After a tunnel collapse, crews must clear mud, silt and pebbles from places where the roof is not safe. They need a tracked rescue robot, driven by remote control, that loosens this spoil and feeds it to a vacuum unit behind. The ground is wet, abrasive and partly cemented. The crew steers by camera from a console up to 50 m away and must be able to stop the robot at once. A dead robot is winched out backwards.

On site are:
- a power pack giving oil at 140 bar (175 peak), measured at the robot, and 18 L/min, with pressure, return and drain hoses;
- a console cable with 48 V, a stop loop and a fibre;
- a vacuum unit with three hoses for 38.1 mm pipe;
- a crane with a four-leg sling.

The maker is a small steel-fabrication and machine shop that will build five a year. It cannot pay for moulds or patterns, and it has no gear-cutting machine.

| Target | Value |
|---|---|
| Build cost | €60,000 at most |
| Width | 1,050 mm at most |
| Length, travelling | 2,600 mm at most |
| Height, tether stowed | 1,500 mm at most |
| Mass | 800 kg at most |
| Clearance under the hull | 120 mm or more |
| Mean ground pressure, unladen | 60 kPa at most |
| Speed | 5 m/min or more |
| Slope, unladen | 20° up, down and parked |
| Load at the tool | 60 kg |
| Tool's reach ahead of the tracks, at floor level | 700 mm or more |
| Cutting height | 250 mm below the floor to 450 mm above |
| Force at the cutting edge | 2,500 N or more |
| Largest stone let into the suction lines | 20 mm |
| Electrics | 300 W, IP67 |

# The design

**What the mud asks for**

I plan on 650 kg, which weighs 6,380 N. With a grip of about two thirds, the tracks can push 4,300 N. That push sizes the boom, the tilt and the towing points. A 20° slope takes 6,380 × sin 20° = 2,180 N, or 204 N m a side on a wheel of 187 mm pitch radius. Winched up it backwards on locked tracks, the robot drags with 4,300 × cos 20° + 2,180 = 6,220 N; the drawbars and their welds must still be worked out for that.

**Choices that set the layout**

| Choice | Taken | Rejected, and why |
|---|---|---|
| Track | Two roller chains joined by steel slats | Moulded rubber belt: ten belts a year cannot pay for a mould |
| Track drive | 80 cm³ motor on an offset 4:1 gearbox | Coaxial gearbox: two sets need 2 × (125 + 137) = 524 mm, and the side plates leave 500 |
| | | Direct motor: about 320 cm³, creeping at 5 rpm, and a separate brake to find room for |
| Cutting sense | Upwards | Downwards: the stalled drum lifts with 3,700 N, and an estimated 1,100 N rears the robot |
| Tool carrier | Lifting boom and tilting head | Boom alone: the load cannot be drawn back for travel |

The gearbox inputs stand 48 mm off the axles, one high and one low. The motor axes are then 96 mm apart, so the 84 mm motors pass each other and each can be drawn out in the field.

**Tracks that can be repaired with a welder**

Each track has two 10B chains of 210 pitches and 70 slats of 150 × 46 × 4.76 mm. The 74-tooth end wheels are twins. At the peak torque of 740 N m a strand carries 740 / 0.187 / 2 = 1,980 N, against the standard's 22.2 kN breaking load.

Three rollers a side stand 222 mm apart, and the flat run is 479 mm. A run as long as the 1,045 mm wheelbase would steady the robot, but would more than double the scrub in a turn. I took the short run, but it leaves too little stability forwards.

**Cutter, grille and suction**

The 200 mm drum cuts upwards, so the face pulls the head down onto a wear shoe. The drum carries spoil over the top to 27 flush holes of 16 mm. Their 5,430 mm² is twice the area of the three 33.3 mm pipe bores, and a stone that passes is under half a bore. The suction lid comes off with its hoses on, so that the box can be raked out. Three straight pipes run through the hull to the vacuum unit's hoses.

The cheeks stand outside the cut, and the teeth reach 30 mm beyond the longer one. The head pushes bodily into sludge, but a crust must be skimmed in 30 mm passes.

**What each axis needs and gets**

| Axis | Needed | Available |
|---|---|---|
| Track | 204 N m on 20° | 80 cm³ × 140 bar / 2π × 4 = 713 N m; 590 after losses |
| Lift, at work | 4,300 N × 0.531 m + about 400 N m own weight = 2,680 N m | 50 mm bore: 27.5 kN × 0.107 m = 2,940 N m |
| Tilt, at work | 4,300 N × 0.456 m + about 50 N m own weight = 2,010 N m | 40 mm bore: 17.6 kN × 0.12 m = 2,110 N m |
| Cutter | 2,500 N × 0.1 m = 250 N m | 160 cm³ motor: 300 N m, 370 peak |

The drive shaft is weakest at its keyed 45 mm stub. On the 39.5 mm left under the key, 740 N m gives 61 MPa. Its two 6210 bearings share about 4 kN of chain pull. The drum runs between its motor's shaft and a UCF205 flanged bearing, which share 3,700 N.

If the push lands at the shoe instead of the drum's axis, the tilt needs (4,300 × 0.555 + 50) / 0.12 = 20.3 kN, or 162 bar. The lift then needs (4,300 × 0.63 + 400) / 0.107 = 29.1 kN, or 148 bar. Both are above the pack's steady 140 bar; the load-holding valves on the barrels lock the oil and hold boom and head, within the cylinders' 210 bar. They must do so at the drum's axis too, where seal friction can use up the tilt's 5% in hand.

**Boom**

The boom is an open frame: a 76.2 × 50.8 × 6.35 box below, with two 25.4 mm square rails and a sloping strut above. Heel plates and nose lugs of 12.7 mm close its ends. All pivot and cylinder pins are 25 mm. At the 175 bar peak the lift cylinder's pin, in double shear, sees 34.4 kN / (2 × 491 mm²) = 35 MPa. Spread along the eye, this load also bends it with 445 N m, or 290 MPa, so the pins must be quenched and tempered (yield about 750 MPa).

**How five a year are made**

| Pieces | Material | Process, and what it asks |
|---|---|---|
| Sprockets, slats, blades, paddles, shoe | Wear steel 450 HB | Laser cut; cutting edges and tooth sides ground; preheated for welding |
| Hull shell, sides, lid | Mild steel S235 | Laser cut; the shell is bent to a U and the flat sides are welded on |
| Side plates, boom and mast plates | Structural steel S355 | Laser cut; pin holes reamed, on boom and mast after welding |
| Tilt lever, drawbars | S355, 25.4 mm | Plasma cut |
| Boom box, rails, cross members | S355, S235 | Sawn stock |
| Wheel and roller hubs, housings | S355 | Turned; idler and roller hubs get their bearing seats bored after welding |
| Shafts, pivot pins, auger hub | 42CrMo4 | Turned; keyways cut |
| Track guide shoes | HDPE | Sawn strip |
| Electronics box | Aluminium 5052 | Laser cut and bent |

Laser-cut teeth avoid gear cutting. Two reamed holes in each sprocket take ground bars that hold twins in phase for welding.

Chains, bearings, seals, motors, gearboxes, cylinders, valves, filter, cameras and electrical units are bought.

**Oil, signals and stopping**

The valve bank stands in a house on the lid. Below, the gasketed hull holds the electronics box on rubber mounts, behind a 380 × 100 mm hatch. The stop loop opens a safety relay that cuts every valve coil. The spools then centre, the oil is shut off and the spring brakes close. How fast this stops the robot is to be measured.

The spoil hoses are clamped to the boom between the lift and tilt spans. Their order and lengths must be kept, or slack bulges into the left track.

**Assembly and service**

1. Weld and paint the hull with its pipes, posts, mast and drawbars.
2. Build the inner track frames, then fit the wheels, rollers, chains and slats.
3. Close the tracks with the outer plates, tension them, and fit the motors.
4. Fit the electronics, lid and valve house.
5. Pin on the boom, cylinders and head; connect the hoses and bleed.

For service the drum leaves forwards, its stub passing along a slot in the bearing's cheek, once motor and bearing are off. Jack screws take up chain wear.

**Check against the brief**

| Target | Verdict |
|---|---|
| Cost | Not costed, and to be priced before release; bought chain, laser-cut teeth and mould-free tracks serve it |
| Width | Met: 913 mm over the idler bolts |
| Length | Met: about 2,290 mm, head folded, with rear hose loops; 2,380 with the boom fully raised |
| Height | Met: about 1,320 mm over the stowed coils |
| Mass | 650 kg estimated; to be weighed |
| Clearance | Met: 145 mm; the folded drum hangs lower, so the boom is raised to travel |
| Ground pressure | Met: 6,380 N / (2 × 479 × 150 mm) = 44 kPa; 46 on the slats alone |
| Speed | Met: 32°/s × 187 mm = 6.3 m/min; with the cutter at 50 rpm, the motors take 11.4 of the pack's 18 L/min |
| Slope | Climbing met. Descending: estimated to nose over at 23° with the head folded, but at 18° with it raised, which misses. Brake holding to be tested |
| 60 kg load | To be tested: estimated to tip at 66 kg at full reach |
| Reach | Met: with new chains, 826 mm to the foremost teeth and 726 at the floor itself. With the idler fully forward on worn chains, 726 - 20 = 706 mm at the floor, of which slat corners and bolt play take 2. The idler's slot lets it go only 20 mm forward, as 30 mm would leave 696, which just misses; worn chains lose links sooner for it |
| Cutting height | Met in soft spoil: 423 mm below to 542 mm above; firm ground needs a floor under the shoe; whether it must also be cut higher up is a question for the buyer |
| Cutting force | Met with the shoe on the floor: 300 / 0.1 = 3,000 N |
| Stones | Met: 16 mm holes |
| Electrics | Power met: coils 115 W, lamp 18, network and cameras 23, relay and board 5, losses 25, together 186 W; IP67 to be tested |
| Sling | Four posts; if two carry all, 3,190 N straight up on 635 mm² is 5 MPa. The legs' slant, which also bends the posts, and their way past the stowed coils must be worked out |

Weak spots, all still open:
- With 60 kg on the raised head, a 2° down slope is estimated to rock the robot forward. Loads travel with the head folded. A fourth roller a side must carry the flat run further ahead, at the price of more scrub; its place must be worked out for 20° down with the head raised, and for a loader's usual tipping margin at 60 kg. The model below still lacks this roller and the cutter's forward relief; both hold up its release.
- The shoe must be on the floor before firm ground is cut. Reverse only clears jams, and is relieved at 40 bar. With the shoe in the air, a stalled drum pulls the nose down with 3,700 N, and 66 kg tips it: forward drive must also be relieved while the shoe bears no load, at a pressure to be worked out from the tipping load; how to sense the shoe's load must be worked out too.
- Side loads concentrate stress at the nose lugs' weld toes. These are ground smooth and watched for cracks. Their fatigue under the 1,400 N of a skid turn must be worked out before release, and the lugs braced if it falls short.

design.py (build123d, millimetres) builds the pieces and their assembly, and ends with product, the parts list, where each made piece names the folder of its shop programs. Its other words: bodies: what moves as one, the first standing still; joins: how the copies of a body hold; joints: a tree, each at 0 in the pose drawn; loops: pins that close a linkage; couples: gears, screws, belts and cables; rolls: how it runs on the floor; cables: drawn only; order: each copy with the way it comes from, and how far; show: about six seconds of the product at work; along: threaded on before the wire is fixed; digs: goes into the ground; yearly: how many are made in a year; spec: the ratings, loads, sizes and flows of such a product; drives: what moves each axis; tools: tool points with their payload. Part 1 of 4:

FILE: design.py
"""Tracked tunnel rescue robot: a tethered hydraulic crawler with a lifting, tilting auger head.

X is forward, Y left, Z up; x = 0 is the rear axle. Pairs of numbers on the boom and the head are (x, z).
"""
import math

from build123d import *


# Stock
PLATE = 9.53
DISC = 7.94
THICK = 12.7
LID_T = 6.35
WALL = 4.76
SHEET = 3.04
BOX_T = 2.28
TIGHT = 0.016  # interference of a pressed bearing ring; a bush has twice as much
LEAD_IN = 0.8  # of a pressed seat
WELD_PLAY = 0.3  # of a bar or tube in the hole that it is welded into

# Track: ISO 606 10B-1 roller chain, two strands; each slat is welded to the lugs of a K1 attachment link
PITCH = 15.875
CHAIN_ROLLER = 10.16
CHAIN_INSIDE = 9.65
CHAIN_INNER_LINK = 13.28
CHAIN_PLATE = 1.6
CHAIN_PIN, CHAIN_PIN_L = 5.08, 19.6
CHAIN_H, CHAIN_WAIST = 14.73, 11.8
LUG_H, LUG_W, LUG_REACH = 10.3, 14, 23  # K1: the platform above the pins, along the chain, and to each side
LINKS = 210
CHAIN_PHASE = 0.385  # of a pitch: two of the chain's rollers are seated under each bottom roller
LINKS_PER_SLAT = 3
SLAT_L, SLAT_W = 150, 46
WHEEL_TEETH, ROLLER_TEETH = 74, 22
TOOTH_H = 4.8
TOOTH_LEAD, TOOTH_LEAD_H = 1.6, 7  # ISO 606 side relief: off each face at the tip, and how far down the tooth
WHEEL_R, ROLLER_R = (PITCH / 2 / math.sin(math.pi / n) for n in (WHEEL_TEETH, ROLLER_TEETH))
FRONT_SLACK_R, FRONT_SAG_R, REAR_SAG_R = 248, 900, 560  # how the lower run hangs

# Track unit; sizes that end in _U are measured across from the track's middle
WHEELBASE = 1045
AXLE_Z = 310
TRACK_Y = 345
CHAIN_U = SLAT_L / 2 - LUG_REACH
OUTSIDE_U = 95
INSIDE_U = OUTSIDE_U - PLATE
BRACKET_U = INSIDE_U - PLATE
CHAIN_Z = WALL + LUG_H  # the pins of the lower run
ROLLER_Z = CHAIN_Z + ROLLER_R * math.cos(math.pi / ROLLER_TEETH)
ROLLER_MIDDLE, ROLLER_PITCH = 513, 14 * PITCH
ROLLER_X = [ROLLER_MIDDLE + k * ROLLER_PITCH for k in (-1, 0, 1)]
SPACER_X = [ROLLER_MIDDLE + k * ROLLER_PITCH / 2 for k in (-1, 1)]
GUIDE_X = (252, 524, 796)
GUIDE_UP = 132
PLATE_H, PLATE_END_H = 300, 250
PLATE_STEP, PLATE_OVERHANG, PLATE_END_R = 125, 88, 85
SPARE_ROWS, SCREW_ROW, PIN_ROW = (2, -55), -97, -121  # hole rows, from the axle's height
MOUNTS = ((224, -72), (415, -72), (633, -72), (811, -72), (388, 105), (663, 105))
MOUNT_HOLE = 14
BRACKET_W, BRACKET_HEAD_W, BRACKET_SCREWS = 72, 110, 82
BRACKET_HEAD = (168, 235)  # heights above the floor
SLOT_W, SLOT_BACK, SLOT_AHEAD = 17.5, 32, 20  # tension travel of the idler: enough to take six pitches out of a worn track

# Wheels
HUB_D, HUB_SEAT, HUB_U = 124, 114, 63
SPROCKET_U, DISC_U = CHAIN_U - DISC / 2, CHAIN_U + DISC / 2  # inner faces
WHEEL_DISC_D = 336
RING_BORE = 292  # the toothed ring laps on the disc
# Twin sprockets are welded in a jig: two ground bars through these reamed holes set their teeth in line, and sleeves on the bars hold the rims parallel.
WHEEL_CLOCKING, ROLLER_CLOCKING = (8, 157, 35), (6, 43, 90)  # diameter, radius, angle to each side of a roller's seat
AXLE_BEARING = (50, 90, 20)  # 6210
ROLLER_BEARING = (25, 52, 15)  # 6205
HOUSING_D, HOUSING_T, SPIGOT_D, SPIGOT_PROUD = 220, 19.5, 104, 2
RECESS = SPIGOT_PROUD + 0.5  # over the spigot, so that the screws clamp the side plate
BEARING_U = OUTSIDE_U + SPIGOT_PROUD - AXLE_BEARING[2]
WHEEL_SEAL, COVER_SEAL, IDLER_SEAL = (60, 80, 8), (50, 72, 8), (70, 90, 10)  # DIN 3760
GREASE_DOWN, GREASE_ANGLE = 10, 105
GREASE_WAY, GREASE_TAP = 7, 8  # M8 x 1
COVER_D, COVER_T, COVER_BORE, COVER_PCD, COVER_TURN = 142, 13, 56, 124, 50
COVER_SINK_D, COVER_SINK = 11, 6.5
SHAFT_D, STUB_D, STUB_U, SHAFT_END_U = 60, 45, 152, 105
WHEEL_KEY, STUB_KEY, MOTOR_KEY = (18, 11, 70, 7), (14, 9, 50, 5.5), (8, 7, 32, 4)  # DIN 6885: width, height, length, depth in the shaft
STUB_KEY_U = 125
SET_SCREW_U = 20
IDLER_BORE, IDLER_SHOULDER_D, IDLER_SHOULDER_U = 82.55, 57.15, 32
WASHER_D = 80
JACK_BAR, JACK_BLOCK, JACK_X, JACK_M, JACK_L = 28.575, 20, 817, 10, 240
JACK_U = INSIDE_U - JACK_BAR / 2
ROLLER_HUB_D, ROLLER_HUB_SEAT, ROLLER_BORE, ROLLER_HUB_U = 76, 70, 44.45, 74
ROLLER_SHOULDER_U = 48
ROLLER_CLIP_U = ROLLER_SHOULDER_U + ROLLER_BEARING[2]
ROLLER_SEAL = (25, 52, 7)  # DIN 3760
ROLLER_PIN_END = 20
CAP_D, CAP_BOSS, CAP_T, CAP_SINK = 56, 36, 9, 22.4
SPACER_D = 25.4
GUIDE_D, GUIDE_END, GUIDE_PROUD, GUIDE_FLAT = 31.75, 22, 6, 13
SHOE_L, SHOE_TOP, SHOE_W, SHOE_RAMP, SHOE_SCREW_U = 90, 70, 140, 10, 30
SHOE_H = WHEEL_R - CHAIN_H / 2 - GUIDE_UP - GUIDE_FLAT

# Drives: SAE A flange. The gearboxes' inputs stand off the axle, so that the two motors pass each other and each can be drawn
REDUCER_FLANGE, REDUCER_FLANGE_T, REDUCER_PCD, REDUCER_OFFSET, REDUCER_RATIO = 216, 12, 196, 48, 4
GEAR_CASE_D, GEAR_CASE_L, BRAKE_D, BRAKE_L, REDUCER_L = 172, 72, 100, 100, 125
REDUCER_TURNS = (80, 260)  # which way the right and the left input lie from the axle
BRAKE_PORT = (52, 86)
MOTOR_PILOT, MOTOR_BOLTS, MOTOR_FLANGE_T, MOTOR_D = 82.55, 106.4, 13, 84
MOTOR_EARS = (MOTOR_BOLTS + 26, 44)
MOTOR_SHAFT, MOTOR_SHAFT_L = 25, 53
TRACK_MOTOR_L = 137
MOTOR_PORT_X, MOTOR_PORTS, MOTOR_DRAIN = 46, (27, 63), 94
G_HALF, G_THREE_EIGHTHS, G_QUARTER = (20.96, 1.814, 12), (16.66, 1.337, 12), (13.2, 1.337, 10)  # ISO 228: diameter, pitch, length
HOSE_END_L = {G_HALF: 60, G_THREE_EIGHTHS: 66, G_QUARTER: 48}
THICK_HOSE, MIDDLE_HOSE, THIN_HOSE, SPOIL_HOSE = 22, 17, 13, 48

# Hull
HULL_X, HULL_L, HULL_W = 576, 760, 420
HULL_FLOOR = 145
HULL_TOP = 708
HULL_FRONT, HULL_REAR = HULL_X + HULL_L / 2, HULL_X - HULL_L / 2
BEND_R = 6
RIM, RIM_INSIDE = 35, 15
GASKET_T, GASKET_FITTED = 3, 2.5
LID_Z = HULL_TOP + LID_T + GASKET_FITTED
DECK = LID_Z + LID_T
LID_BOLT_PITCH, LID_BOLTS_ALONG, LID_BOLTS_ACROSS, LID_BOLT_OUT = 74, 10, 7, 19
MEMBER = 28.575
MEMBER_L = 2 * (TRACK_Y - OUTSIDE_U)
PIPE_D, PIPE_WALL, PIPE_PROUD = 38.1, 2.4, 22
PIPES = ((178, 510), (178, 452), (146, 378))  # y, z: near the lift pin, so that the hoses need little slack, and above the left drive
SPIGOT_COLLAR, SPIGOT_SOCKET, SPIGOT_BEAD, SPIGOT_TIP = (44.45, 12), 8, (40.5, 35, 38), (37, 42)  # diameters, and how far along
CUFF_D, CUFF_L = 50, 40
GUARD_X, GUARD_Z, GUARD_LIP, GUARD_R = (916, 1095, 1270), (250, 350, 530), 20, 3  # stepped over the idler's bolt
POST_W, POST_OFF, POST_FOOT, POST_TOP, POST_EYE = 76, 37, (270, 500), 915, 26
MAST_Y = 102.5  # over the lifting posts
CHEEK_Y = MAST_Y - THICK  # the mast's cheeks lap on the posts' inner faces
MAST_FOOT, MAST_BACK, MAST_REACH, MAST_TOP = Vector(HULL_FRONT, POST_FOOT[0]), 76, 204, 666
MAST_TOE = 160  # leads the boom's thrust into the floor of the hull
PILLAR_W, PILLAR_FOOT, PILLAR_FORK = 32, 410, (54, 15)  # its fork: width, and how far below the lift pin it ends
PIVOT_CAP_W, PIVOT_CAP_SHOULDER = 86, 16
TOP_PLATE_X, TOP_PLATE_Y, TOP_PLATE_SLOT = (1039, 1224), 125, (1150, 56)  # the boom rises through the slot: where it begins, and half its width
PIN_WAY = 38  # through post and cheek, for the lift cylinder's pin
PAD = (2 * (CHEEK_Y - PLATE) - WELD_PLAY, 160)  # spans from cheek to cheek
SKID, SKID_BACK, SKID_TOP = (254, 490), -64, 164  # guards the drives from below, and ties the drawbars
DRAWBAR_T, DRAWBAR_W, DRAWBAR_TOP, DRAWBAR_FOOT, DRAWBAR_NOSE = 25.4, 106, 470, 38, 48
DRAWBAR_Y = MAST_Y - THICK - DRAWBAR_T / 2  # inside the lifting posts, clear of the brake housings
TOW_EYE, TOW_EYE_D = Vector(-39, 186), 20  # below the drives, with a clear lead astern
EAR_W = 60
CAMERA_D, CAMERA_UP = 76, 44
FRONT_CAMERA = (1031, -200)
REAR_CAMERA, LAMP = (121, 0), (1031, 150)
STOP_BUTTON = (799, -100)
GLANDS = {"tether": (260, -110), "front camera": (310, -66), "rear camera": (260, -22), "sensor": (310, 22), "valves": (260, 66), "lamp": (310, 110)}

# Valve house
HOUSE_REAR, HOUSE_FRONT, HOUSE_Y, HOUSE_H = 204, 689, 167, 329
HOUSE_L, HOUSE_X = HOUSE_FRONT - HOUSE_REAR, (HOUSE_FRONT + HOUSE_REAR) / 2
ANGLE, ANGLE_T, ANGLE_HOLE = 31.75, 6.35, (18, 20)
PANEL_GAP = 4
PANEL_HOLES, PANEL_HOLE_D = ((345, 957), (345, 914), (345, 870), (411, 957), (411, 914), (411, 870), (411, 826)), 28
ROOF_SKIRT, ROOF_R, ROOF_HOLE = 40, 3, 7.5
ROOF_Z = DECK + HOUSE_H + SHEET
BANK_X, TRAY_L, TRAY_W, TRAY_H = 500, 326, 170, 137
BANK = (100, 280, 100)
BANK_SCREWS, BANK_FOOT, VALVE_PITCH = (60, 304), 10, 46
BANK_PORTS = {  # face, y, height, thread
    "right ahead": (-1, -93, 30, G_HALF), "right astern": (-1, -57, 72, G_HALF), "left ahead": (-1, 57, 72, G_HALF), "left astern": (-1, 100, 72, G_HALF),
    "return": (-1, 0, 72, G_HALF), "cutter on": (1, 30, 72, G_THREE_EIGHTHS), "cutter back": (1, 62, 30, G_THREE_EIGHTHS), "right drain": (-1, -57, 30, G_QUARTER), "left drain": (-1, 62, 30, G_QUARTER),
    "right brake": (-1, -122, 72, G_QUARTER), "left brake": (-1, 125, 30, G_QUARTER), "drain": (-1, -25, 30, G_QUARTER), "cutter drain": (-1, -125, 30, G_QUARTER),
    "lift up": (1, -15, 30, G_QUARTER), "lift down": (1, -15, 72, G_QUARTER), "tilt out": (1, -60, 72, G_THREE_EIGHTHS), "tilt in": (1, -60, 30, G_THREE_EIGHTHS)}
CARTRIDGES = ((-122, 72), (-122, 30), (-92, 72), (-92, 30), (100, 30))  # y, height: four counterbalance valves, and the relief of the cutter's reverse
SENSOR_PORT, SENSOR_L = (-1, 25, 30, G_QUARTER), 55
FILTER_HEAD, FILTER_Y, FILTER_UP, FILTER_SCREWS, FILTER_PORTS = (70, 84, 80), 95, 62, 50, 42
FEED_PORT = (1, FILTER_Y + FILTER_PORTS / 2, 72, G_HALF)
FEED_D, FEED_WALL, FEED_R, FEED_LEG = 15.875, 1.59, 48, 50  # the steel pipe from the filter to the bank
FEED_RISE, FEED_BACK = TRAY_H + FEED_PORT[2] - FILTER_UP, TRAY_W / 2 + FILTER_HEAD[0] - BANK[0] / 2
COUPLING_L, COUPLING_SEAT = 34, 16

# Electronics box; places in it are measured from its middle
BOX_X = (MOUNTS[4][0] + MOUNTS[5][0]) / 2
BOX_L, BOX_W, BOX_H, BOX_R = 360, 300, 90, 3
HATCH, HATCH_Z, HATCH_RIM, HATCH_SCREWS_ALONG = (380, 100), 585, 25, 6  # in the left side: fuses, plugs and the whole box pass through it
BUFFER_D, BUFFER_H, BUFFER_STUD, BUFFER_Y = 25, 20, 18, 120
BOX_Z = AXLE_Z + MOUNTS[4][1] + MEMBER / 2 + BUFFER_H
BOARD_AT, BOARD, BOARD_HOLES, STANDOFF_H = (10, -55), (170, 100, 1.6), (160, 90), 10
BOARD_SOCKETS = {"supply": (-68, 40), "relay": (-48, 40), "lamp": (-28, 40), "link": (40, 40), "sensor": (64, 40), "valves": (-12, -40)}
UNITS_Y, UNIT_L, UNIT_SCREWS = 65, 90, 70
UNITS = {"Converter": (-95, 60, 35), "Fuse block": (-30, 50, 35), "Safety relay": (20, 25, 70), "Network switch": (80, 70, 40)}  # x, width, height
UNIT_SOCKETS = {"Converter": (-30, 30), "Fuse block": (-33, -11, 11, 33), "Safety relay": (-30, 0, 30), "Network switch": (-36, -18, 0, 18, 36)}

# Boom: an open frame of a box below, and two rails and a strut above, between heel plates and nose lugs
LIFT = Vector(1114, 630)
TILT = Vector(1780, 508)
LIFT_BASE, LIFT_EYE = Vector(995, 310), Vector(1208, 574)
TILT_BASE, TILT_EYE = Vector(1605, 269), Vector(1937, 279)
LIFT_RANGE, TILT_RANGE = (-35, 25), (0, 60)  # the ends of the cylinders' strokes
LIFT_SWING, TILT_SWING = (-1, 4), (-1, 30)  # of the cylinders about their base pins
PIVOT_D, PIVOT_BORE, BUSH, PIN_SEAL_W = 50.8, 28.575, (25, 32, 25), 4
PIN_D, PIN_PLAY, PIN_END, PIN_FLOAT = BUSH[0], 0.06, 4, 0.8
PIN_HEAD, PIN_HEAD_T, PIN_FLAT = 34.925, 7, 13.5  # the flat lies against a welded stop
STOP_BAR, STOP_L, STOP_PLAY = 9.525, 25, 0.5
CIRCLIP_GROOVE, CIRCLIP_LUG, CIRCLIP_BACK = 23.9, 4.4, 3  # DIN 471, for 25
CIRCLIP_T, GROOVE_W = 1.2, 1.3
BOSS_L = 17
BOOM_BOX, BOOM_BOX_WALL, BOOM_BOX_R, BOOM_BOX_X, BOOM_BOX_Z, BOOM_BOX_BEVEL = (76.2, 50.8), 6.35, 9, (1245, 1723), 474, 35
BOOM_Y, CHORD_TOP, CHORD_BOTTOM = BOOM_BOX[0] / 2, BOOM_BOX_Z + BOOM_BOX[1] / 2, BOOM_BOX_Z - BOOM_BOX[1] / 2
TUBE, TUBE_WALL, TUBE_R, VENT = 25.4, 3.175, 4, 3
RAIL_X, KNEE_X, STRUT_SLOPE = 1150, 1606, 50
STRUT_FOOT_X, STRUT_FOOT_Z, STRUT_FOOT = 1703, 510, (44, BOOM_BOX[0])  # a bridge from lug to lug, so that the strut doesn't stand on the box's wall
HEEL_EAR_R, HEEL_OUTLINE = 34, ((0, 13), (118, 13, 5), (118, -95, 20), (231, -140, 8), (231, -178, 8), (85, -178, 40), (-18, -22))  # from the lift pin: x, z, radius
LUG_R, NOSE_OUTLINE = 26, ((0, 25), (-85, 25, 12), (-120, -15, 8), (-120, -52, 6), (-62, -52, 40), (11, -23))  # from the nose pin
HORN_X, HORN_LAP, BOOM_PAD_H = (1400, 1535), 490, 38  # the fork of the tilt cylinder, under the box
HORN_TOE_X, HORN_TOE_H, HORN_WAIST, HORN_WAIST_R = 1670, 8, 125, 60  # the inner horn's foot runs on ahead, and spreads its load along the box's floor
HANGER_X, HANGER_OUT, HANGER_W, HANGER_Z = 1520, 63.5, 15, (445, 663)  # a bar on the right, behind which the tilt hoses run
CLAMP, CLAMP_SCREWS, CLAMP_SINK, CLAMP_GAP = (86, 30, 66), 66, 10, 0.8  # DIN 3015-1, group 6
CLAMP_AT, CLAMP_SLOPE, CLAMP_PITCH, CLAMP_LAND = Vector(1600, 405), 15, 88, 4  # the row of three, on the left of the boom
SHELF_AT, SHELF_L, SHELF_W, SHELF_R, SHELF_HOLES = Vector(1480, 485), 265, 56, 3, (1650, 1686, 1722)  # the bracket's upper leg guides the cutter's oil hoses
EYE_D, EYE_W, EYE_PLAY, NECK, PORT_UP, PORT_BOSS = 42, 20, 1, 30, 12, 26
LIFT_CYLINDER = dict(bore=50, shaft=30, tube=60, closed=274, stroke=110, eye=2 * (BOOM_Y - EYE_PLAY), ports=(135, 210), aside=0, thread=G_QUARTER)
TILT_CYLINDER = dict(bore=40, shaft=25, tube=50, closed=332, stroke=190, eye=EYE_W, ports=(98, 224), aside=27, thread=G_THREE_EIGHTHS)  # its ports stand aside, so that their hoses pass the nose
BOOM_FACE, FORK_GAP = BOOM_Y + THICK, EYE_W + EYE_PLAY
TILT_Y = FORK_GAP / 2 - BOOM_FACE  # the tilt cylinder lies on the right of its lever

# Tilt lever: one open triangle, whose tail carries the head; from the nose pin
LEVER_T, LEVER_EYE_R, LEVER_NIPPLE = 25.4, 36, 80
LEVER_FRONT = ((25, 17), (223, -250, 25), (223, -293, 18), (-203, -293, 30))
LEVER_BACK = ((-190, -246, 80), (-68, -246, 35), (-60, -68, 80), (-29, -12))
LEVER_WINDOW = ((-27, -58, 20), (38, -51, 25), (123, -166, 25), (123, -252, 15), (-36, -252, 20))
LUG_BLOCK, LUG_BLOCK_DOWN = (50.8, 25.4), 29  # holds the rod's outer lug off the lever

# Cutter head, measured as it stands at work: x ahead and y up from the auger's axis. The drum turns between two cheeks, on its motor's shaft and a flanged bearing.
# It cuts upwards, so the muck draws the head down on its shoe, and it carries the spoil over to the grille
CUTTER = Vector(1452, 141)
WORK_LIFT = 4  # with the tilt run out, the shoe lies flat on the floor
WORK_TURN = WORK_LIFT + TILT_RANGE[1]
AUGER_R, CORE_D, CORE_Y = 100, 133.35, 102
AUGER_HUB_D, AUGER_HUB_L, AUGER_HUB_T = 52, 50, 7
AUGER_STUB_D, AUGER_STUB_INSIDE = 31.75, 10
AUGER_ROWS, AUGER_PHASE, BLADE_SPAN, BLADE_LEAN, BLADE_Y, BLADE_ROOT_R = 3, 75, 80, 18, 78, 76
PADDLE_W, PADDLE_NOTCHES, PADDLE_PITCH, PADDLE_Y = 80, 3, 24, 42
BLADE_NOTCH, BEVEL_ANGLE, BEVEL_LAND = 7, 30, 1
CUTTER_MOTOR_L, CUTTER_SHAFT, CUTTER_SHAFT_L, CUTTER_KEY = 147, 32, 68, (10, 8, 45, 5)  # SAE A flange, like the track motors
UCF_WAY = 40  # the slot in the bearing's cheek
BEAM, BEAM_R, BEAM_ANGLE, BEAM_LAND, SADDLE_SPAN = 38.1, 7, 112, 7, (94, 131)
CHEEK_NOSES = (70, 54)  # beside the motor, and beside the bearing
SOLE, SOLE_X, SOLE_Y = -99, (-155, -38), 120
HOOD_R, HOOD_Y, HOOD_LIP = 104, 105, 92
HOOD_OUT = HOOD_R + WALL
HOOD_SPAN = (HOOD_LIP, 180 - math.degrees(math.asin((SOLE + LID_T) / HOOD_OUT)))  # it ends on the shoe
GRILLE_D, GRILLE_HOLES, GRILLE_PITCH, GRILLE_ROWS = 16, 9, 22, (202, 215, 228)  # under half the bore of the pipes
OUTLET_ANGLE, OUTLET_OUT, OUTLET_DOWN, OUTLET_RIM, SPIGOT_PITCH = 165, 116, 48, 16, 58

# Flanged bearing unit UCF205
UCF_A = 95  # side of the flange
UCF_W = 68  # hub diameter at the flange
UCF_E = 70  # bolt spacing
UCF_HOLE = 12  # bolt hole
UCF_G = 14  # flange thickness
UCF_HUB = 27  # height of the housing
UCF_I = 16  # height of the bearing's middle
UCF_BORE = 25  # shaft diameter
UCF_SEAT = 52  # ball seat of the insert
UCF_B = 34.1  # inner ring's length
UCF_SHORT = 14.3  # inner ring from the middle to its short end
UCF_BO = 17  # insert's outer ring width
UCF_RIM = 33.7  # inner ring's outside
UCF_GRUB = 6  # two grub screws, 120 degrees apart
UCF_KEY = 3  # hexagon key for them
UCF_END = 5  # grub screws from the long end

COARSE = {3: 0.5, 4: 0.7, 5: 0.8, 6: 1, 8: 1.25, 10: 1.5, 12: 1.75, 16: 2, 20: 2.5}
TAP_DRILL = {3: 2.5, 4: 3.3, 5: 4.2, 6: 5, 8: 6.8, 10: 8.5, 12: 10.2, 16: 14, 20: 17.5}
CLEAR = {3: 3.4, 4: 4.5, 6: 6.6, 8: 9, 10: 11, 12: 13.5, 16: 17.5}
HEXAGON = {5: (8, 3.5), 8: (13, 5.3), 10: (16, 6.4), 16: (24, 10)}  # across flats, height of the head
SPACER_TAP, SHOE_TAP, ROLLER_TAP, MEMBER_TAP, AXLE_TAP, PULLER_TAP = (8, 14), (6, 13), (10, 19), (12, 24), (16, 28), (20, 25)  # blind threads: size, depth
CUT = Mode.SUBTRACT


# ---------------------------------------------------------------- features
def polar(r, angle):
    return Vector(r, 0).rotate(Axis.Z, angle)


def grid(along, across):
    return [(a * along / 2, b * across / 2) for a in (-1, 1) for b in (-1, 1)]


def bolt_circle(pcd, start=0):
    return [polar(pcd / 2, start + 60 * k) for k in range(6)]


def rod(d, z0, z1, mode=Mode.ADD):
    with Locations((0, 0, (z0 + z1) / 2)):
        Cylinder(d / 2, abs(z1 - z0), mode=mode)


def block(x0, x1, y0, y1, z0, z1, mode=Mode.ADD):
    with Locations(((x0 + x1) / 2, (y0 + y1) / 2, (z0 + z1) / 2)):
        Box(x1 - x0, y1 - y0, z1 - z0, mode=mode)


def holes(d, places):
    with Locations(*places):
        Circle(d / 2, mode=CUT)


def outline(*corners):
    """A polygon; a third number rounds that corner."""
    with BuildSketch() as sketch:
        Polygon(*[c[:2] for c in corners], align=None)
        for x, y, *radius in corners:
            if radius:
                fillet(sketch.vertices().sort_by_distance((x, y, 0))[0], radius[0])
    return sketch.sketch


def corner(point, *radius):
    return (point.X, point.Y, *radius)


def half_section(*corners):
    """Half a turned piece, as (diameter, z); a third number chamfers that corner."""
    with BuildSketch(Plane.XZ) as sketch:
        Polygon(*[(c[0] / 2, c[1]) for c in corners], align=None)
        for d, z, *size in corners:
            if size:
                chamfer(sketch.vertices().sort_by_distance((d / 2, z, 0))[0], size[0])
    return sketch.sketch


def both_ends(*corners):
    """The corners of one end of a turned piece, followed by their mirror image."""
    return [*corners, *[(d, -z, *size) for d, z, *size in reversed(corners)]]


def channel(width, height, t, radius):
    """The section of a sheet bent to a U, over its outside; the legs point up."""
    w = width / 2
    return Plane.XZ * outline((-w, height), (-w, 0, radius + t), (w, 0, radius + t), (w, height), (w - t, height), (w - t, t, radius), (t - w, t, radius), (t - w, height))


def lipped(web, length, lip, radius):
    """A sheet whose upper edge, on the x axis, is bent up to a lip. web: its other corners, anticlockwise."""
    bend = radius + SHEET
    with BuildPart() as sheet:
        extrude(outline((length, -bend), (0, -bend), *web), SHEET)
        extrude(Plane.YZ * outline((-2 * bend, 0), (0, 0, bend), (0, lip), (-SHEET, lip), (-SHEET, SHEET, radius), (-2 * bend, SHEET)), length)
    return sheet.part


def drilled_depth(m, depth):
    return depth + 4 * COARSE[m]


def tapped(m, depth):
    """A blind tapped hole down from z = 0, with the tap drill's run-on and point."""
    d, floor = TAP_DRILL[m], -drilled_depth(m, depth)
    with BuildPart() as hole:
        revolve(half_section((0, 0), (m, 0), (m, -depth), (d, -depth), (d, floor), (0, floor - 0.3 * d)), Axis.Z)
    return hole.part


def mouth(point, way):
    return Plane(point, z_dir=way).location


def end_holes(m, depth, z):
    with Locations(mouth((0, 0, z), (0, 0, 1)), mouth((0, 0, -z), (0, 0, -1))):
        add(tapped(m, depth), mode=CUT)


def key_seat(d, z):
    """The plane on the +x side of a shaft in which a key's outline lies."""
    return Plane((d / 2, 0, z), x_dir=(0, 0, 1), z_dir=(1, 0, 0))


def key_top(d, key):
    return d / 2 + key[1] - key[3]


def keyway_top(d, key):
    return key_top(d, key) + 0.4


def port(at, thread):
    with Locations(at):
        rod(thread[0], -thread[2] - 2, 0, CUT)


def grease_way(at, depth):
    with Locations(at):
        rod(GREASE_WAY, -depth, 0, CUT)
        rod(GREASE_TAP, -min(depth, GREASE_TAP), 0, CUT)


def on_girth(d):
    """The place of a grease nipple in the middle of a hub or tube."""
    return mouth((d / 2, 0, 0), (1, 0, 0))


def hexagon(flats, z0, z1):
    with BuildPart() as prism:
        with BuildSketch(Plane.XY.offset(z0)):
            RegularPolygon(flats / 2, 6, major_radius=False, rotation=30)
        extrude(amount=z1 - z0)
    return prism.part


# ---------------------------------------------------------------- track
def track_path():
    """The chain's pitch line about the rear axle: level on top, slack below."""
    low = CHAIN_Z - AXLE_Z
    slack = Vector(WHEELBASE + WHEEL_R - FRONT_SLACK_R, 0)
    front = Vector(slack.X - math.sqrt((FRONT_SAG_R - FRONT_SLACK_R) ** 2 - (FRONT_SAG_R + low) ** 2), low + FRONT_SAG_R)
    rear = Vector(math.sqrt((REAR_SAG_R - WHEEL_R) ** 2 - (REAR_SAG_R + low) ** 2), low + REAR_SAG_R)
    with BuildLine() as path:
        run = Line((0, WHEEL_R), (WHEELBASE, WHEEL_R))
        for end in ((WHEELBASE + WHEEL_R, 0), slack + (slack - front).normalized() * FRONT_SLACK_R, (front.X, low)):
            run = TangentArc(run @ 1, end, tangent=run % 1)
        run = Line(run @ 1, (rear.X, low))
        for end in (-rear.normalized() * WHEEL_R, (0, WHEEL_R)):
            run = TangentArc(run @ 1, end, tangent=run % 1)
    return Wire(path.edges())


TRACK = track_path()
CHAIN_PINS = [TRACK @ ((k + CHAIN_PHASE) / LINKS) for k in range(LINKS)]
CHAIN_LINKS = [Location((a + b) / 2, (0, 0, math.degrees(math.atan2(b.Y - a.Y, b.X - a.X)))) for a, b in zip(CHAIN_PINS, CHAIN_PINS[1:] + CHAIN_PINS[:1])]


def link_plate():
    with BuildSketch() as plate:
        SlotCenterToCenter(PITCH, CHAIN_H)
        holes(PITCH, [(0, side * (CHAIN_WAIST + PITCH) / 2) for side in (-1, 1)])
    return plate.sketch


def with_lugs(link, inside, outside):
    """A link whose plates are bent out above the chain, to both sides."""
    with BuildPart() as attachment:
        add(link)
        for side in (-1, 1):
            low, high, tip = (side * z for z in (inside / 2, outside / 2, LUG_REACH))
            section = ((CHAIN_PIN, low), (LUG_H, low), (LUG_H, tip), (LUG_H - CHAIN_PLATE, tip), (LUG_H - CHAIN_PLATE, high), (CHAIN_PIN, high))
            extrude(Plane.YZ * outline(*section[::side]), LUG_W / 2, both=True)
    return attachment.part


def make_chain():
    pins, between = [(-PITCH / 2, 0), (PITCH / 2, 0)], CHAIN_INNER_LINK + 0.1
    with BuildPart() as inner:
        extrude(link_plate(), CHAIN_INNER_LINK / 2, both=True)
        Box(3 * PITCH, PITCH, CHAIN_INSIDE, mode=CUT)
        with Locations(*pins):
            Cylinder(CHAIN_ROLLER / 2, CHAIN_INSIDE)
            Cylinder(CHAIN_PIN / 2 + 0.04, CHAIN_PIN_L, mode=CUT)
    with BuildPart() as outer:
        extrude(link_plate(), between / 2 + CHAIN_PLATE, both=True)
        Box(3 * PITCH, PITCH, between, mode=CUT)
        with Locations(*pins):
            Cylinder(CHAIN_PIN / 2, CHAIN_PIN_L)
    plain = inner.part, outer.part
    lugged = with_lugs(inner.part, CHAIN_INSIDE, CHAIN_INNER_LINK), with_lugs(outer.part, between, between + 2 * CHAIN_PLATE)
    return Part(Compound([(plain if k % LINKS_PER_SLAT else lugged)[k % 2].solid().moved(at) for k, at in enumerate(CHAIN_LINKS)]).wrapped)


def make_slat():
    with BuildPart() as slat:
        with BuildSketch():
            RectangleRounded(SLAT_W, SLAT_L, 2)
        extrude(amount=WALL)
    return slat.part


def sprocket_outline(teeth):
    """ISO 606 roller seats with straight flanks; a seat lies on +x."""
    r, seat, open_to = PITCH / 2 / math.sin(math.pi / teeth), 0.505 * CHAIN_ROLLER, 70 - 45 / teeth
    foot, flank = Vector(r, 0) + polar(seat, 180 - open_to), polar(1, 90 - open_to)
    tip = foot + flank * (math.sqrt(foot.dot(flank) ** 2 + (r + TOOTH_H) ** 2 - foot.length ** 2) - foot.dot(flank))
    with BuildLine() as tooth:
        Line((tip.X, -tip.Y), (foot.X, -foot.Y))
        ThreePointArc((foot.X, -foot.Y), (r - seat, 0), foot)
        Line(foot, tip)
        ThreePointArc(tip, polar(r + TOOTH_H, 180 / teeth), Vector(tip.X, -tip.Y).rotate(Axis.Z, 360 / teeth))
    return Face(Wire([edge.rotate(Axis.Z, 360 * k / teeth) for k in range(teeth) for edge in tooth.edges()]))


def clocking_holes(d, r, angle):
    return d, [polar(r, side * angle) for side in (-1, 1)]


def sprocket_blank(teeth, bore, clocking):
    with BuildPart() as blank:
        with BuildSketch():
            add(sprocket_outline(teeth))
            Circle(bore / 2, mode=CUT)
            holes(*clocking_holes(*clocking))
        extrude(amount=DISC)
    return blank.part


def with_side_lead(blank, pitch_r):
    tip = 2 * (pitch_r + TOOTH_H)
    foot, beyond = tip - 2 * TOOTH_LEAD_H, tip + 2 * TOOTH_LEAD_H
    with BuildPart() as wheel:
        add(blank)
        for face, way in ((0, 1), (DISC, -1)):
            revolve(half_section((foot, face), (beyond, face), (beyond, face + way * 2 * TOOTH_LEAD)), Axis.Z, mode=CUT)
    return wheel.part


WHEEL_BLANK, ROLLER_BLANK = (WHEEL_TEETH, RING_BORE, WHEEL_CLOCKING), (ROLLER_TEETH, ROLLER_HUB_SEAT + WELD_PLAY, ROLLER_CLOCKING)


def make_wheel_sprocket():
    return with_side_lead(sprocket_blank(*WHEEL_BLANK), WHEEL_R)


def make_roller_sprocket():
    return with_side_lead(sprocket_blank(*ROLLER_BLANK), ROLLER_R)


def make_wheel_disc():
    with BuildPart() as disc:
        with BuildSketch():
            Circle(WHEEL_DISC_D / 2)
            Circle((HUB_SEAT + WELD_PLAY) / 2, mode=CUT)
            holes(*clocking_holes(*WHEEL_CLOCKING))
        extrude(amount=LID_T)
    return disc.part


# ---------------------------------------------------------------- track frame
BRACKET_COLUMNS = [x + side * BRACKET_SCREWS / 2 for x in ROLLER_X for side in (-1, 1)]
SCREW_COLUMNS = sorted([*BRACKET_COLUMNS, *SPACER_X])
SPARE_HOLES = [(x, row) for x in SCREW_COLUMNS for row in SPARE_ROWS] + [p + Vector(WHEELBASE, 0) for p in bolt_circle(COVER_PCD, 30)]


def side_plate(overhang, spare_holes, screw_holes):
    high, low, ahead, step = PLATE_H / 2, PLATE_END_H / 2, WHEELBASE + PLATE_OVERHANG, WHEELBASE - PLATE_STEP
    upper = [(ahead, low, PLATE_END_R - 10), (step, low, 6), (step, high, 8), (PLATE_STEP, high, 8), (PLATE_STEP, low, 6), (-overhang, low, PLATE_END_R + 10)]
    with BuildPart() as plate:
        with BuildSketch():
            add(outline(*upper, *[(x, -y, r) for x, y, r in reversed(upper)]))
            Circle(SPIGOT_D / 2 + 0.2, mode=CUT)
            with Locations((WHEELBASE + (SLOT_AHEAD - SLOT_BACK) / 2, 0)):
                SlotCenterToCenter(SLOT_AHEAD + SLOT_BACK, SLOT_W, mode=CUT)
            holes(*screw_holes)
            holes(MOUNT_HOLE, MOUNTS)
            holes(GUIDE_END, [(x, GUIDE_UP) for x in GUIDE_X])
            holes(CLEAR[8], [(x, SCREW_ROW) for x in SCREW_COLUMNS])
            holes(6, [(x, PIN_ROW) for x in SCREW_COLUMNS])
            if spare_holes:
                holes(CLEAR[6], spare_holes)
        extrude(amount=PLATE)
        with Locations(*[mouth((x, high, PLATE / 2), (0, 1, 0)) for x in GUIDE_X]):
            rod(5, GUIDE_UP - high, 0, CUT)  # M5, locks the guide pin
    return plate.part


def make_outer_plate():
    return side_plate(PLATE_OVERHANG, SPARE_HOLES, (CLEAR[6], bolt_circle(COVER_PCD, COVER_TURN)))


def make_inner_plate():
    return side_plate(HOUSING_D / 2, [], (CLEAR[10], bolt_circle(REDUCER_PCD, COVER_TURN + 30)))


def bracket_holes(row):
    return [(side * BRACKET_SCREWS / 2, AXLE_Z + row - ROLLER_Z) for side in (-1, 1)]


def make_roller_bracket():
    w, head = BRACKET_W / 2, BRACKET_HEAD_W / 2
    low, high = (z - ROLLER_Z for z in BRACKET_HEAD)
    with BuildPart() as bracket:
        with BuildSketch():
            add(outline((w, 0), (w, low, 6), (head, low, 6), (head, high, 6), (-head, high, 6), (-head, low, 6), (-w, low, 6), (-w, 0)))
            Circle(w)
            Circle(ROLLER_PIN_END / 2, mode=CUT)
            holes(8, bracket_holes(SCREW_ROW))
            holes(6, bracket_holes(PIN_ROW))
        extrude(amount=PLATE)
    return bracket.part


def make_spacer():
    with BuildPart() as spacer:
        revolve(half_section(*both_ends((0, INSIDE_U), (SPACER_D, INSIDE_U, 1))), Axis.Z)
        end_holes(*SPACER_TAP, INSIDE_U)
    return spacer.part


def make_jack_block():
    with BuildPart() as jack:
        with BuildSketch(Plane.YZ):
            Rectangle(JACK_BAR, JACK_BAR, align=(Align.CENTER, Align.MAX))
            holes(JACK_M, [(0, JACK_U - INSIDE_U)])
        extrude(amount=JACK_BLOCK / 2, both=True)
    return jack.part


def make_guide_pin():
    end, d = OUTSIDE_U + GUIDE_PROUD, GUIDE_END - 0.15
    with BuildPart() as pin:
        revolve(half_section(*both_ends((0, end - 3), (6, end), (d, end, 1), (d, INSIDE_U), (GUIDE_D, INSIDE_U, 0.5))), Axis.Z)
        block(GUIDE_FLAT, GUIDE_D, -GUIDE_D, GUIDE_D, -SHOE_W / 2 - 1, SHOE_W / 2 + 1, CUT)  # seat of the shoe
        with Locations(*[mouth((GUIDE_FLAT, 0, side * SHOE_SCREW_U), (1, 0, 0)) for side in (-1, 1)]):
            add(tapped(*SHOE_TAP), mode=CUT)
    return pin.part


SHOE_SECTION = [(-SHOE_L / 2, 0), (SHOE_L / 2, 0), (SHOE_L / 2, SHOE_H - SHOE_RAMP), (SHOE_TOP / 2, SHOE_H), (-SHOE_TOP / 2, SHOE_H), (-SHOE_L / 2, SHOE_H - SHOE_RAMP)]


def make_guide_shoe():
    with BuildPart() as shoe:
        extrude(Plane.XZ * outline(*SHOE_SECTION), SHOE_W / 2, both=True)
        with Locations(*[(0, side * SHOE_SCREW_U, SHOE_H) for side in (-1, 1)]):
            CounterSinkHole(CLEAR[6] / 2, 2.24 * 6 / 2, counter_sink_angle=90)
    return shoe.part


# ---------------------------------------------------------------- drive wheel
def make_bearing_housing():
    top = PLATE + SPIGOT_PROUD
    floor, seat, seal = top - AXLE_BEARING[2], AXLE_BEARING[1], WHEEL_SEAL[1]
    with BuildPart() as housing:
        revolve(half_section((seat, top, 0.5), (SPIGOT_D, top, 0.5), (SPIGOT_D, 0), (HOUSING_D, 0, 1), (HOUSING_D, -HOUSING_T, 1), (seal, -HOUSING_T, 0.8), (seal, floor), (seat, floor)), Axis.Z)
        for m, places in ((6, bolt_circle(COVER_PCD)), (10, bolt_circle(REDUCER_PCD, 30))):
            with Locations(*places):
                rod(m, -HOUSING_T, 0, CUT)
        grease_way(grease_seat(), (HOUSING_D - seal) / 2 + 1)
    return housing.part


def grease_seat():
    return mouth(polar(HOUSING_D / 2, GREASE_ANGLE) - Vector(0, 0, GREASE_DOWN), polar(1, GREASE_ANGLE))


COVER_FLOOR = RECESS + COVER_SEAL[2] + 0.3


def make_hub_cover():
    floor, seal = COVER_FLOOR, COVER_SEAL[1]
    with BuildPart() as cover:
        revolve(half_section((COVER_BORE, COVER_T, 0.5), (COVER_D, COVER_T, 1), (COVER_D, 0, 0.5), (SPIGOT_D + 0.2, 0, 0.5), (SPIGOT_D + 0.2, RECESS),
                             (seal, RECESS, 0.5), (seal, floor), (COVER_BORE, floor)), Axis.Z)
        with Locations((0, 0, COVER_T)), Locations(*bolt_circle(COVER_PCD)):
            CounterBoreHole(CLEAR[6] / 2, COVER_SINK_D / 2, COVER_SINK)
    return cover.part


def make_drive_shaft():
    journal, neck = AXLE_BEARING[0] + TIGHT, -BEARING_U - AXLE_BEARING[2] - 0.5
    with BuildPart() as shaft:
        revolve(half_section((0, SHAFT_END_U), (journal, SHAFT_END_U, 1), (journal, BEARING_U), (SHAFT_D, BEARING_U, 1), (SHAFT_D, -BEARING_U, 1), (journal, -BEARING_U),
                             (journal, neck, 0.5), (STUB_D, neck), (STUB_D, -STUB_U, 1), (0, -STUB_U)), Axis.Z)
        with Locations((0, 0, SHAFT_END_U)):
            add(tapped(*PULLER_TAP), mode=CUT)
        for d, z, (width, _, length, depth) in ((SHAFT_D, 0, WHEEL_KEY), (STUB_D, -STUB_KEY_U, STUB_KEY)):
            with BuildSketch(key_seat(d, z)):
                SlotOverall(length, width)
            extrude(amount=-depth, mode=CUT)
    return shaft.part


def hub_outside(d, seat, shoulder, end):
    return both_ends((seat, end, 1), (seat, shoulder), (d, shoulder, 0.5))


WHEEL_HUB, ROLLER_HUB = hub_outside(HUB_D, HUB_SEAT, DISC_U, HUB_U), hub_outside(ROLLER_HUB_D, ROLLER_HUB_SEAT, SPROCKET_U, ROLLER_HUB_U)


def make_drive_hub():
    bore = SHAFT_D + 0.05
    with BuildPart() as hub:
        revolve(half_section((bore, HUB_U, 1), *WHEEL_HUB, (bore, -HUB_U, 1)), Axis.Z)
        block(0, keyway_top(SHAFT_D, WHEEL_KEY), -WHEEL_KEY[0] / 2, WHEEL_KEY[0] / 2, -HUB_U, HUB_U, CUT)
        with Locations(*[mouth((0, 0, side * SET_SCREW_U), (1, 0, 0)) for side in (-1, 1)]):
            rod(10, 0, HUB_D / 2, CUT)
    return hub.part


# ---------------------------------------------------------------- idler and rollers
def bearing_hub(outside, end, bearing_d, shoulder_d, shoulder_u):
    inside = both_ends((bearing_d - TIGHT, -end, LEAD_IN), (bearing_d - TIGHT, -shoulder_u), (shoulder_d, -shoulder_u))
    with BuildPart() as hub:
        revolve(half_section(*outside, *inside), Axis.Z)
    return hub.part


def make_idler_hub():
    return bearing_hub(WHEEL_HUB, HUB_U, AXLE_BEARING[1], IDLER_BORE, IDLER_SHOULDER_U)


def make_roller_hub():
    with BuildPart() as hub:
        add(bearing_hub(ROLLER_HUB, ROLLER_HUB_U, ROLLER_BEARING[1], ROLLER_BORE, ROLLER_SHOULDER_U))
        grease_way(on_girth(ROLLER_HUB_D), ROLLER_HUB_D / 2)
    return hub.part


def make_idler_axle():
    end, d = INSIDE_U - 0.2, AXLE_BEARING[0]
    with BuildPart() as axle:
        revolve(half_section(*both_ends((0, end), (d, end, 1), (d, IDLER_SHOULDER_U), (IDLER_SHOULDER_D, IDLER_SHOULDER_U, 0.5))), Axis.Z)
        end_holes(*AXLE_TAP, end)
    return axle.part


COLLAR_U = IDLER_SHOULDER_U + AXLE_BEARING[2]


def make_axle_collar():
    bore, d, length = AXLE_BEARING[0] + 0.1, IDLER_SEAL[0], INSIDE_U - COLLAR_U
    with BuildPart() as collar:
        revolve(half_section((bore, 0, 0.5), (60, 0), (60, 1), (d, 1, 0.5), (d, length, 1), (bore, length, 0.5)), Axis.Z)
    return collar.part


def make_axle_washer():
    with BuildPart() as washer:
        with BuildSketch():
            Circle(WASHER_D / 2)
            Circle(CLEAR[16] / 2, mode=CUT)
        extrude(amount=LID_T)
    return washer.part


def make_roller_pin():
    end, d, step, groove = INSIDE_U - 0.3, ROLLER_BEARING[0], ROLLER_PIN_END - 0.15, CIRCLIP_GROOVE
    with BuildPart() as pin:
        revolve(half_section(*both_ends((0, end), (step, end, 0.8), (step, BRACKET_U), (d, BRACKET_U, 0.5), (d, ROLLER_CLIP_U + GROOVE_W), (groove, ROLLER_CLIP_U + GROOVE_W),
                                        (groove, ROLLER_CLIP_U), (d, ROLLER_CLIP_U))), Axis.Z)
        end_holes(*ROLLER_TAP, end)
    return pin.part


def make_roller_cap():
    sink, bore = CAP_SINK, CLEAR[10]
    with BuildPart() as cap:
        revolve(half_section((bore, 0), (CAP_D, 0, 0.5), (CAP_D, CAP_T - 3, 1), (CAP_BOSS, CAP_T - 3), (CAP_BOSS, CAP_T, 1), (sink, CAP_T), (bore, CAP_T - (sink - bore) / 2)), Axis.Z)
    return cap.part


# ---------------------------------------------------------------- hull and lid
def lid_bolts():
    x, y = HULL_L / 2 + LID_BOLT_OUT, HULL_W / 2 + LID_BOLT_OUT
    sides = [((k - (LID_BOLTS_ALONG - 1) / 2) * LID_BOLT_PITCH, side * y) for side in (-1, 1) for k in range(LID_BOLTS_ALONG)]
    return sides + [(end * x, y * (2 * k / (LID_BOLTS_ACROSS - 1) - 1)) for end in (-1, 1) for k in range(LID_BOLTS_ACROSS)]


def make_hull_shell():
    with BuildPart() as shell:
        extrude(channel(HULL_L, HULL_TOP - HULL_FLOOR, WALL, BEND_R), HULL_W / 2 - WALL, both=True)
        with BuildSketch(Plane.YZ), Locations(*[(y, z - HULL_FLOOR) for y, z in PIPES]):
            Circle((PIPE_D + WELD_PLAY) / 2)
        extrude(amount=HULL_L, both=True, mode=CUT)
    return shell.part

def make_hull_side():
    x, high = HULL_L / 2, HULL_TOP - HULL_FLOOR
    with BuildPart() as side:
        with BuildSketch():
            add(outline((-x, 0, BEND_R + WALL), (x, 0, BEND_R + WALL), (x, high), (-x, high)))
            with Locations(*[(along - HULL_X, AXLE_Z + up - HULL_FLOOR) for along, up in MOUNTS]):
                Rectangle(MEMBER + WELD_PLAY, MEMBER + WELD_PLAY, mode=CUT)
        extrude(amount=WALL)
    return side.part


def make_hatch_side():
    with BuildPart() as side:
        add(make_hull_side())
        with BuildSketch(), Locations((BOX_X - HULL_X, HATCH_Z - HULL_FLOOR)):
            RectangleRounded(*HATCH, 10)
        extrude(amount=WALL, mode=CUT)
    return side.part


def hatch_screws():
    x, z = ((size + HATCH_RIM) / 2 for size in HATCH)
    return [(x * (2 * k / (HATCH_SCREWS_ALONG - 1) - 1), side * z) for side in (-1, 1) for k in range(HATCH_SCREWS_ALONG)] + [(-x, 0), (x, 0)]


def hatch_plate(t, hole, window):
    with BuildPart() as plate:
        with BuildSketch():
            RectangleRounded(*[size + 2 * HATCH_RIM for size in HATCH], 10)
            holes(hole, hatch_screws())
            if window:
                RectangleRounded(*HATCH, 10, mode=CUT)
        extrude(amount=t)
    return plate.part


def make_hatch_frame():  # welded all round, inside and out; the wall closes its tapped holes
    return hatch_plate(PLATE, 6, True)


def make_hatch_gasket():
    return hatch_plate(GASKET_T, CLEAR[6], True)


def make_hatch_cover():
    return hatch_plate(LID_T, CLEAR[6], False)


def cross_member(buffers):
    with BuildPart() as member:
        Box(MEMBER, MEMBER, MEMBER_L)
        end_holes(*MEMBER_TAP, MEMBER_L / 2)
        for z in buffers:
            with Locations(mouth((0, 0, z), (1, 0, 0))):
                Cylinder(6 / 2, MEMBER, mode=CUT)
    return member.part


def make_lower_member():
    return cross_member(())


def make_upper_member():
    return cross_member((-BUFFER_Y, BUFFER_Y))


def round_tube(d, wall, length):
    with BuildPart() as tube:
        with BuildSketch():
            Circle(d / 2)
            Circle(d / 2 - wall, mode=CUT)
        extrude(amount=length)
    return tube.part


def make_spoil_pipe():
    return round_tube(PIPE_D, PIPE_WALL, HULL_L + 2 * PIPE_PROUD)


def make_spoil_spigot():
    """Welded on a pipe's end or into the suction lid. The cuff's band closes behind the bead."""
    (collar, shoulder), (bead, seat, crest), (tip, end) = SPIGOT_COLLAR, SPIGOT_BEAD, SPIGOT_TIP
    bore, socket = PIPE_D - 2 * PIPE_WALL, PIPE_D + WELD_PLAY
    with BuildPart() as spigot:
        revolve(half_section((socket, 0, 0.5), (collar, 0), (collar, shoulder), (PIPE_D, shoulder), (PIPE_D, seat), (bead, seat), (bead, crest), (tip, end), (bore, end, 0.8),
                             (bore, SPIGOT_SOCKET), (socket, SPIGOT_SOCKET)), Axis.Z)
    return spigot.part


def make_hose_guard():
    """Carries the hull's left side on past the idler, between the spoil hoses and the track."""
    length, step = (GUARD_X[2] - x for x in GUARD_X[:2])
    low, high = (z - GUARD_Z[2] for z in GUARD_Z[:2])
    return lipped([(0, low, 40), (step, low, 20), (step, high, 20), (length, high, 6)], length, GUARD_LIP, GUARD_R)


def rim_ring(t, at_ends):
    with BuildPart() as ring:
        with BuildSketch():
            RectangleRounded(HULL_L + 2 * at_ends, HULL_W + 2 * RIM, 10)
            RectangleRounded(HULL_L - 2 * RIM_INSIDE, HULL_W - 2 * RIM_INSIDE, 15, mode=CUT)
            holes(CLEAR[8], lid_bolts())
        extrude(amount=t)
    return ring.part


def make_hull_flange():
    return rim_ring(LID_T, POST_OFF)  # its ends brace the lifting posts


def make_lid_gasket():
    return rim_ring(GASKET_T, RIM)


def on_lid(*places):
    return [(x - HULL_X, y) for x, y in places]


def make_lid():
    ears = on_lid(FRONT_CAMERA, REAR_CAMERA, LAMP)
    with BuildPart() as lid:
        with BuildSketch():
            RectangleRounded(HULL_L + 2 * RIM, HULL_W + 2 * RIM, 10)
            for x, y in ears:
                SlotCenterPoint((x - math.copysign(EAR_W / 2, x), y), (x, y), EAR_W)
            holes(CLEAR[8], lid_bolts() + ears)
            holes(20, on_lid(*GLANDS.values()))  # M20 x 1.5
            holes(22.5, on_lid(STOP_BUTTON))
        extrude(amount=LID_T)
    return lid.part


def make_lifting_post():
    out, (low, high) = POST_OFF + POST_W, POST_FOOT
    with BuildPart() as post:
        with BuildSketch():
            add(outline((0, 0), (out, 0, 40), (out, POST_TOP - low, 18), (POST_OFF, POST_TOP - low, 18), (POST_OFF, high - low, 20), (0, high - low)))
            holes(POST_EYE, [(POST_OFF + POST_W / 2, POST_TOP - low - POST_W / 2)])
            holes(PIN_WAY, [LIFT_BASE - MAST_FOOT])  # behind, it takes the drawbar's plug weld
        extrude(amount=THICK)
    return post.part


def make_mast_cheek():
    high, toe, foot = (z - MAST_FOOT.Y for z in (MAST_TOP, MAST_TOE, POST_FOOT[1]))
    with BuildPart() as cheek:
        with BuildSketch():
            add(outline((0, toe), (35, toe, 10), (115, 0, 40), (MAST_REACH, 150, 40), (MAST_REACH, high), (MAST_BACK, high, 6), (MAST_BACK, foot, 20), (0, foot - MAST_BACK)))
            holes(PIN_D, [LIFT - MAST_FOOT])
            holes(PIN_WAY, [LIFT_BASE - MAST_FOOT])
        extrude(amount=PLATE)
    return cheek.part


def make_pin_boss():
    return round_tube(PIVOT_D, (PIVOT_D - PIN_D) / 2, BOSS_L)


def round_boss(*half):
    """A plate that is welded on a cheek and round its boss. half: the corners on one side, from the lift pin."""
    with BuildPart() as plate:
        with BuildSketch():
            add(outline(*half, *[(-x, z, *r) for x, z, *r in reversed(half)]))
            Circle((PIVOT_D + WELD_PLAY) / 2, mode=CUT)
        extrude(amount=THICK)
    return plate.part


def make_pivot_pillar():
    width, down = PILLAR_FORK
    return round_boss((PILLAR_W / 2, PILLAR_FOOT - LIFT.Y, 6), (PILLAR_W / 2, -down - PILLAR_W, 40), (width / 2, -down))


def make_pivot_cap():
    x, top = PIVOT_CAP_W / 2, MAST_TOP - LIFT.Y
    return round_boss((x, 0), (x, top - PIVOT_CAP_SHOULDER, 4), (x - PIVOT_CAP_SHOULDER, top))


def make_mast_top():
    """Ties the cheeks, caps and posts together above the lift pin; from the posts' front edges."""
    post = HULL_FRONT + POST_OFF + POST_W
    (back, front), (slot, lane), y = (x - post for x in TOP_PLATE_X), TOP_PLATE_SLOT, MAST_Y + WELD_PLAY
    half = [(slot - post, lane, 6), (front, lane, 6), (front, TOP_PLATE_Y, 12), (back, TOP_PLATE_Y, 6), (back, y), (0, y)]
    with BuildPart() as top:
        extrude(outline(*half, *[(x, -y, *r) for x, y, *r in reversed(half)]), LID_T, dir=(0, 0, 1))
    return top.part


def make_lug_pad():
    with BuildPart() as pad:
        with BuildSketch():
            RectangleRounded(*PAD, 8)
        extrude(amount=THICK)
    return pad.part


def make_cylinder_lug():
    back, half = HULL_FRONT + THICK - LIFT_BASE.X, PAD[1] / 2 - 15
    with BuildPart() as lug:
        with BuildSketch():
            add(outline((back, -half), (back + 10, -half), (32, -26, 18), (32, 26, 18), (back + 10, half), (back, half)))
            Circle(PIN_D / 2, mode=CUT)
        extrude(amount=THICK)
    return lug.part


def make_drawbar():
    high, back = DRAWBAR_TOP - SKID_TOP, SKID_BACK - HULL_REAR
    with BuildPart() as bar:
        with BuildSketch():
            add(outline((0, 0), (0, high), (-DRAWBAR_W, high, 30), (-DRAWBAR_W, DRAWBAR_FOOT, 40), (back + 55, DRAWBAR_FOOT, 30), (back + 30, DRAWBAR_NOSE, 24), (back, DRAWBAR_NOSE, 24), (back, 0)))
            holes(TOW_EYE_D, [TOW_EYE - Vector(HULL_REAR, SKID_TOP)])
        extrude(amount=DRAWBAR_T)
    return bar.part


def make_skid():
    with BuildPart() as skid:
        with BuildSketch():
            RectangleRounded(*SKID, 20)
        extrude(amount=THICK)
    return skid.part


# ---------------------------------------------------------------- valve house and electronics box
PANEL_SCREWS = grid(HOUSE_L - 2 * ANGLE_HOLE[0], HOUSE_H - 2 * ANGLE_HOLE[1])


def make_house_post():
    with BuildPart() as post:
        extrude(outline((0, 0), (ANGLE, 0), (ANGLE, ANGLE_T), (ANGLE_T, ANGLE_T), (ANGLE_T, ANGLE), (0, ANGLE)), HOUSE_H)
        with BuildSketch(Plane.XZ), Locations(*[(ANGLE_HOLE[0], z) for z in (ANGLE_HOLE[1], HOUSE_H - ANGLE_HOLE[1])]):
            Circle(6 / 2)
        extrude(amount=-ANGLE_T, mode=CUT)
    return post.part


def make_house_panel():
    with BuildPart() as panel:
        with BuildSketch():
            RectangleRounded(HOUSE_L, HOUSE_H - 2 * PANEL_GAP, 3)
            holes(CLEAR[6], PANEL_SCREWS)
            holes(PANEL_HOLE_D, [(x - HOUSE_X, z - DECK - HOUSE_H / 2) for x, z in PANEL_HOLES])
        extrude(amount=SHEET)
    return panel.part


ROOF_W = 2 * (HOUSE_Y + 2 * SHEET)


def make_house_roof():
    with BuildPart() as roof:
        extrude(channel(ROOF_W, ROOF_SKIRT, SHEET, ROOF_R), HOUSE_L / 2, both=True)
        with BuildSketch(Plane.YZ), Locations(*[(end * (HOUSE_L / 2 - ANGLE_HOLE[0]), SHEET + ANGLE_HOLE[1]) for end in (-1, 1)]):
            Circle(ROOF_HOLE / 2)
        extrude(amount=ROOF_W, both=True, mode=CUT)
    return roof.part


def make_valve_tray():
    with BuildPart() as tray:
        extrude(channel(TRAY_W, TRAY_H, WALL, BEND_R), TRAY_L / 2, both=True)
        with Locations(*grid(*BANK_SCREWS)):
            rod(CLEAR[8], 0, WALL, CUT)
        with BuildSketch(Plane.YZ), Locations(*[(side * FILTER_SCREWS / 2 - FILTER_Y, TRAY_H - FILTER_UP) for side in (-1, 1)]):
            Circle(CLEAR[8] / 2)
        extrude(amount=TRAY_W, both=True, mode=CUT)  # the filter's screws, and the way for their key
    return tray.part


BOX_RELIEF = BOX_R + BOX_T + 2.5
BUFFERS = grid(MOUNTS[5][0] - MOUNTS[4][0], 2 * BUFFER_Y)
STANDOFFS = [(BOARD_AT[0] + x, BOARD_AT[1] + y) for x, y in grid(*BOARD_HOLES)]
UNIT_HOLES = [(x, UNITS_Y + side * UNIT_SCREWS / 2) for x, _, _ in UNITS.values() for side in (-1, 1)]
BOX_HOLES = ((6, BUFFERS), (3, STANDOFFS), (4, UNIT_HOLES))


def make_electronics_box():
    with BuildPart() as box:
        extrude(channel(BOX_L, BOX_H, BOX_T, BOX_R), BOX_W / 2 - BOX_RELIEF, both=True)
        extrude(Rot(0, 0, 90) * channel(BOX_W, BOX_H, BOX_T, BOX_R), BOX_L / 2 - BOX_RELIEF, both=True)
        for m, places in BOX_HOLES:
            with Locations(*places):
                rod(CLEAR[m], 0, BOX_T, CUT)
    return box.part


def make_pressure_pipe():
    """From the filter's coupling, out along x, up, and back to the bank's."""
    turn = FEED_LEG + FEED_R
    with BuildPart() as pipe:
        with BuildLine() as path:
            FilletPolyline((0, 0, 0), (turn, 0, 0), (turn, 0, FEED_RISE), (-FEED_BACK, 0, FEED_RISE), radius=FEED_R)
        with BuildSketch(Plane.YZ):
            Circle(FEED_D / 2)
            Circle(FEED_D / 2 - FEED_WALL, mode=CUT)
        sweep(path=path.line)
    return pipe.part


def make_valve_board():
    with BuildPart() as board:
        with BuildSketch():
            Rectangle(*BOARD[:2])
            holes(3.2, grid(*BOARD_HOLES))
        extrude(amount=BOARD[2])
    return board.part
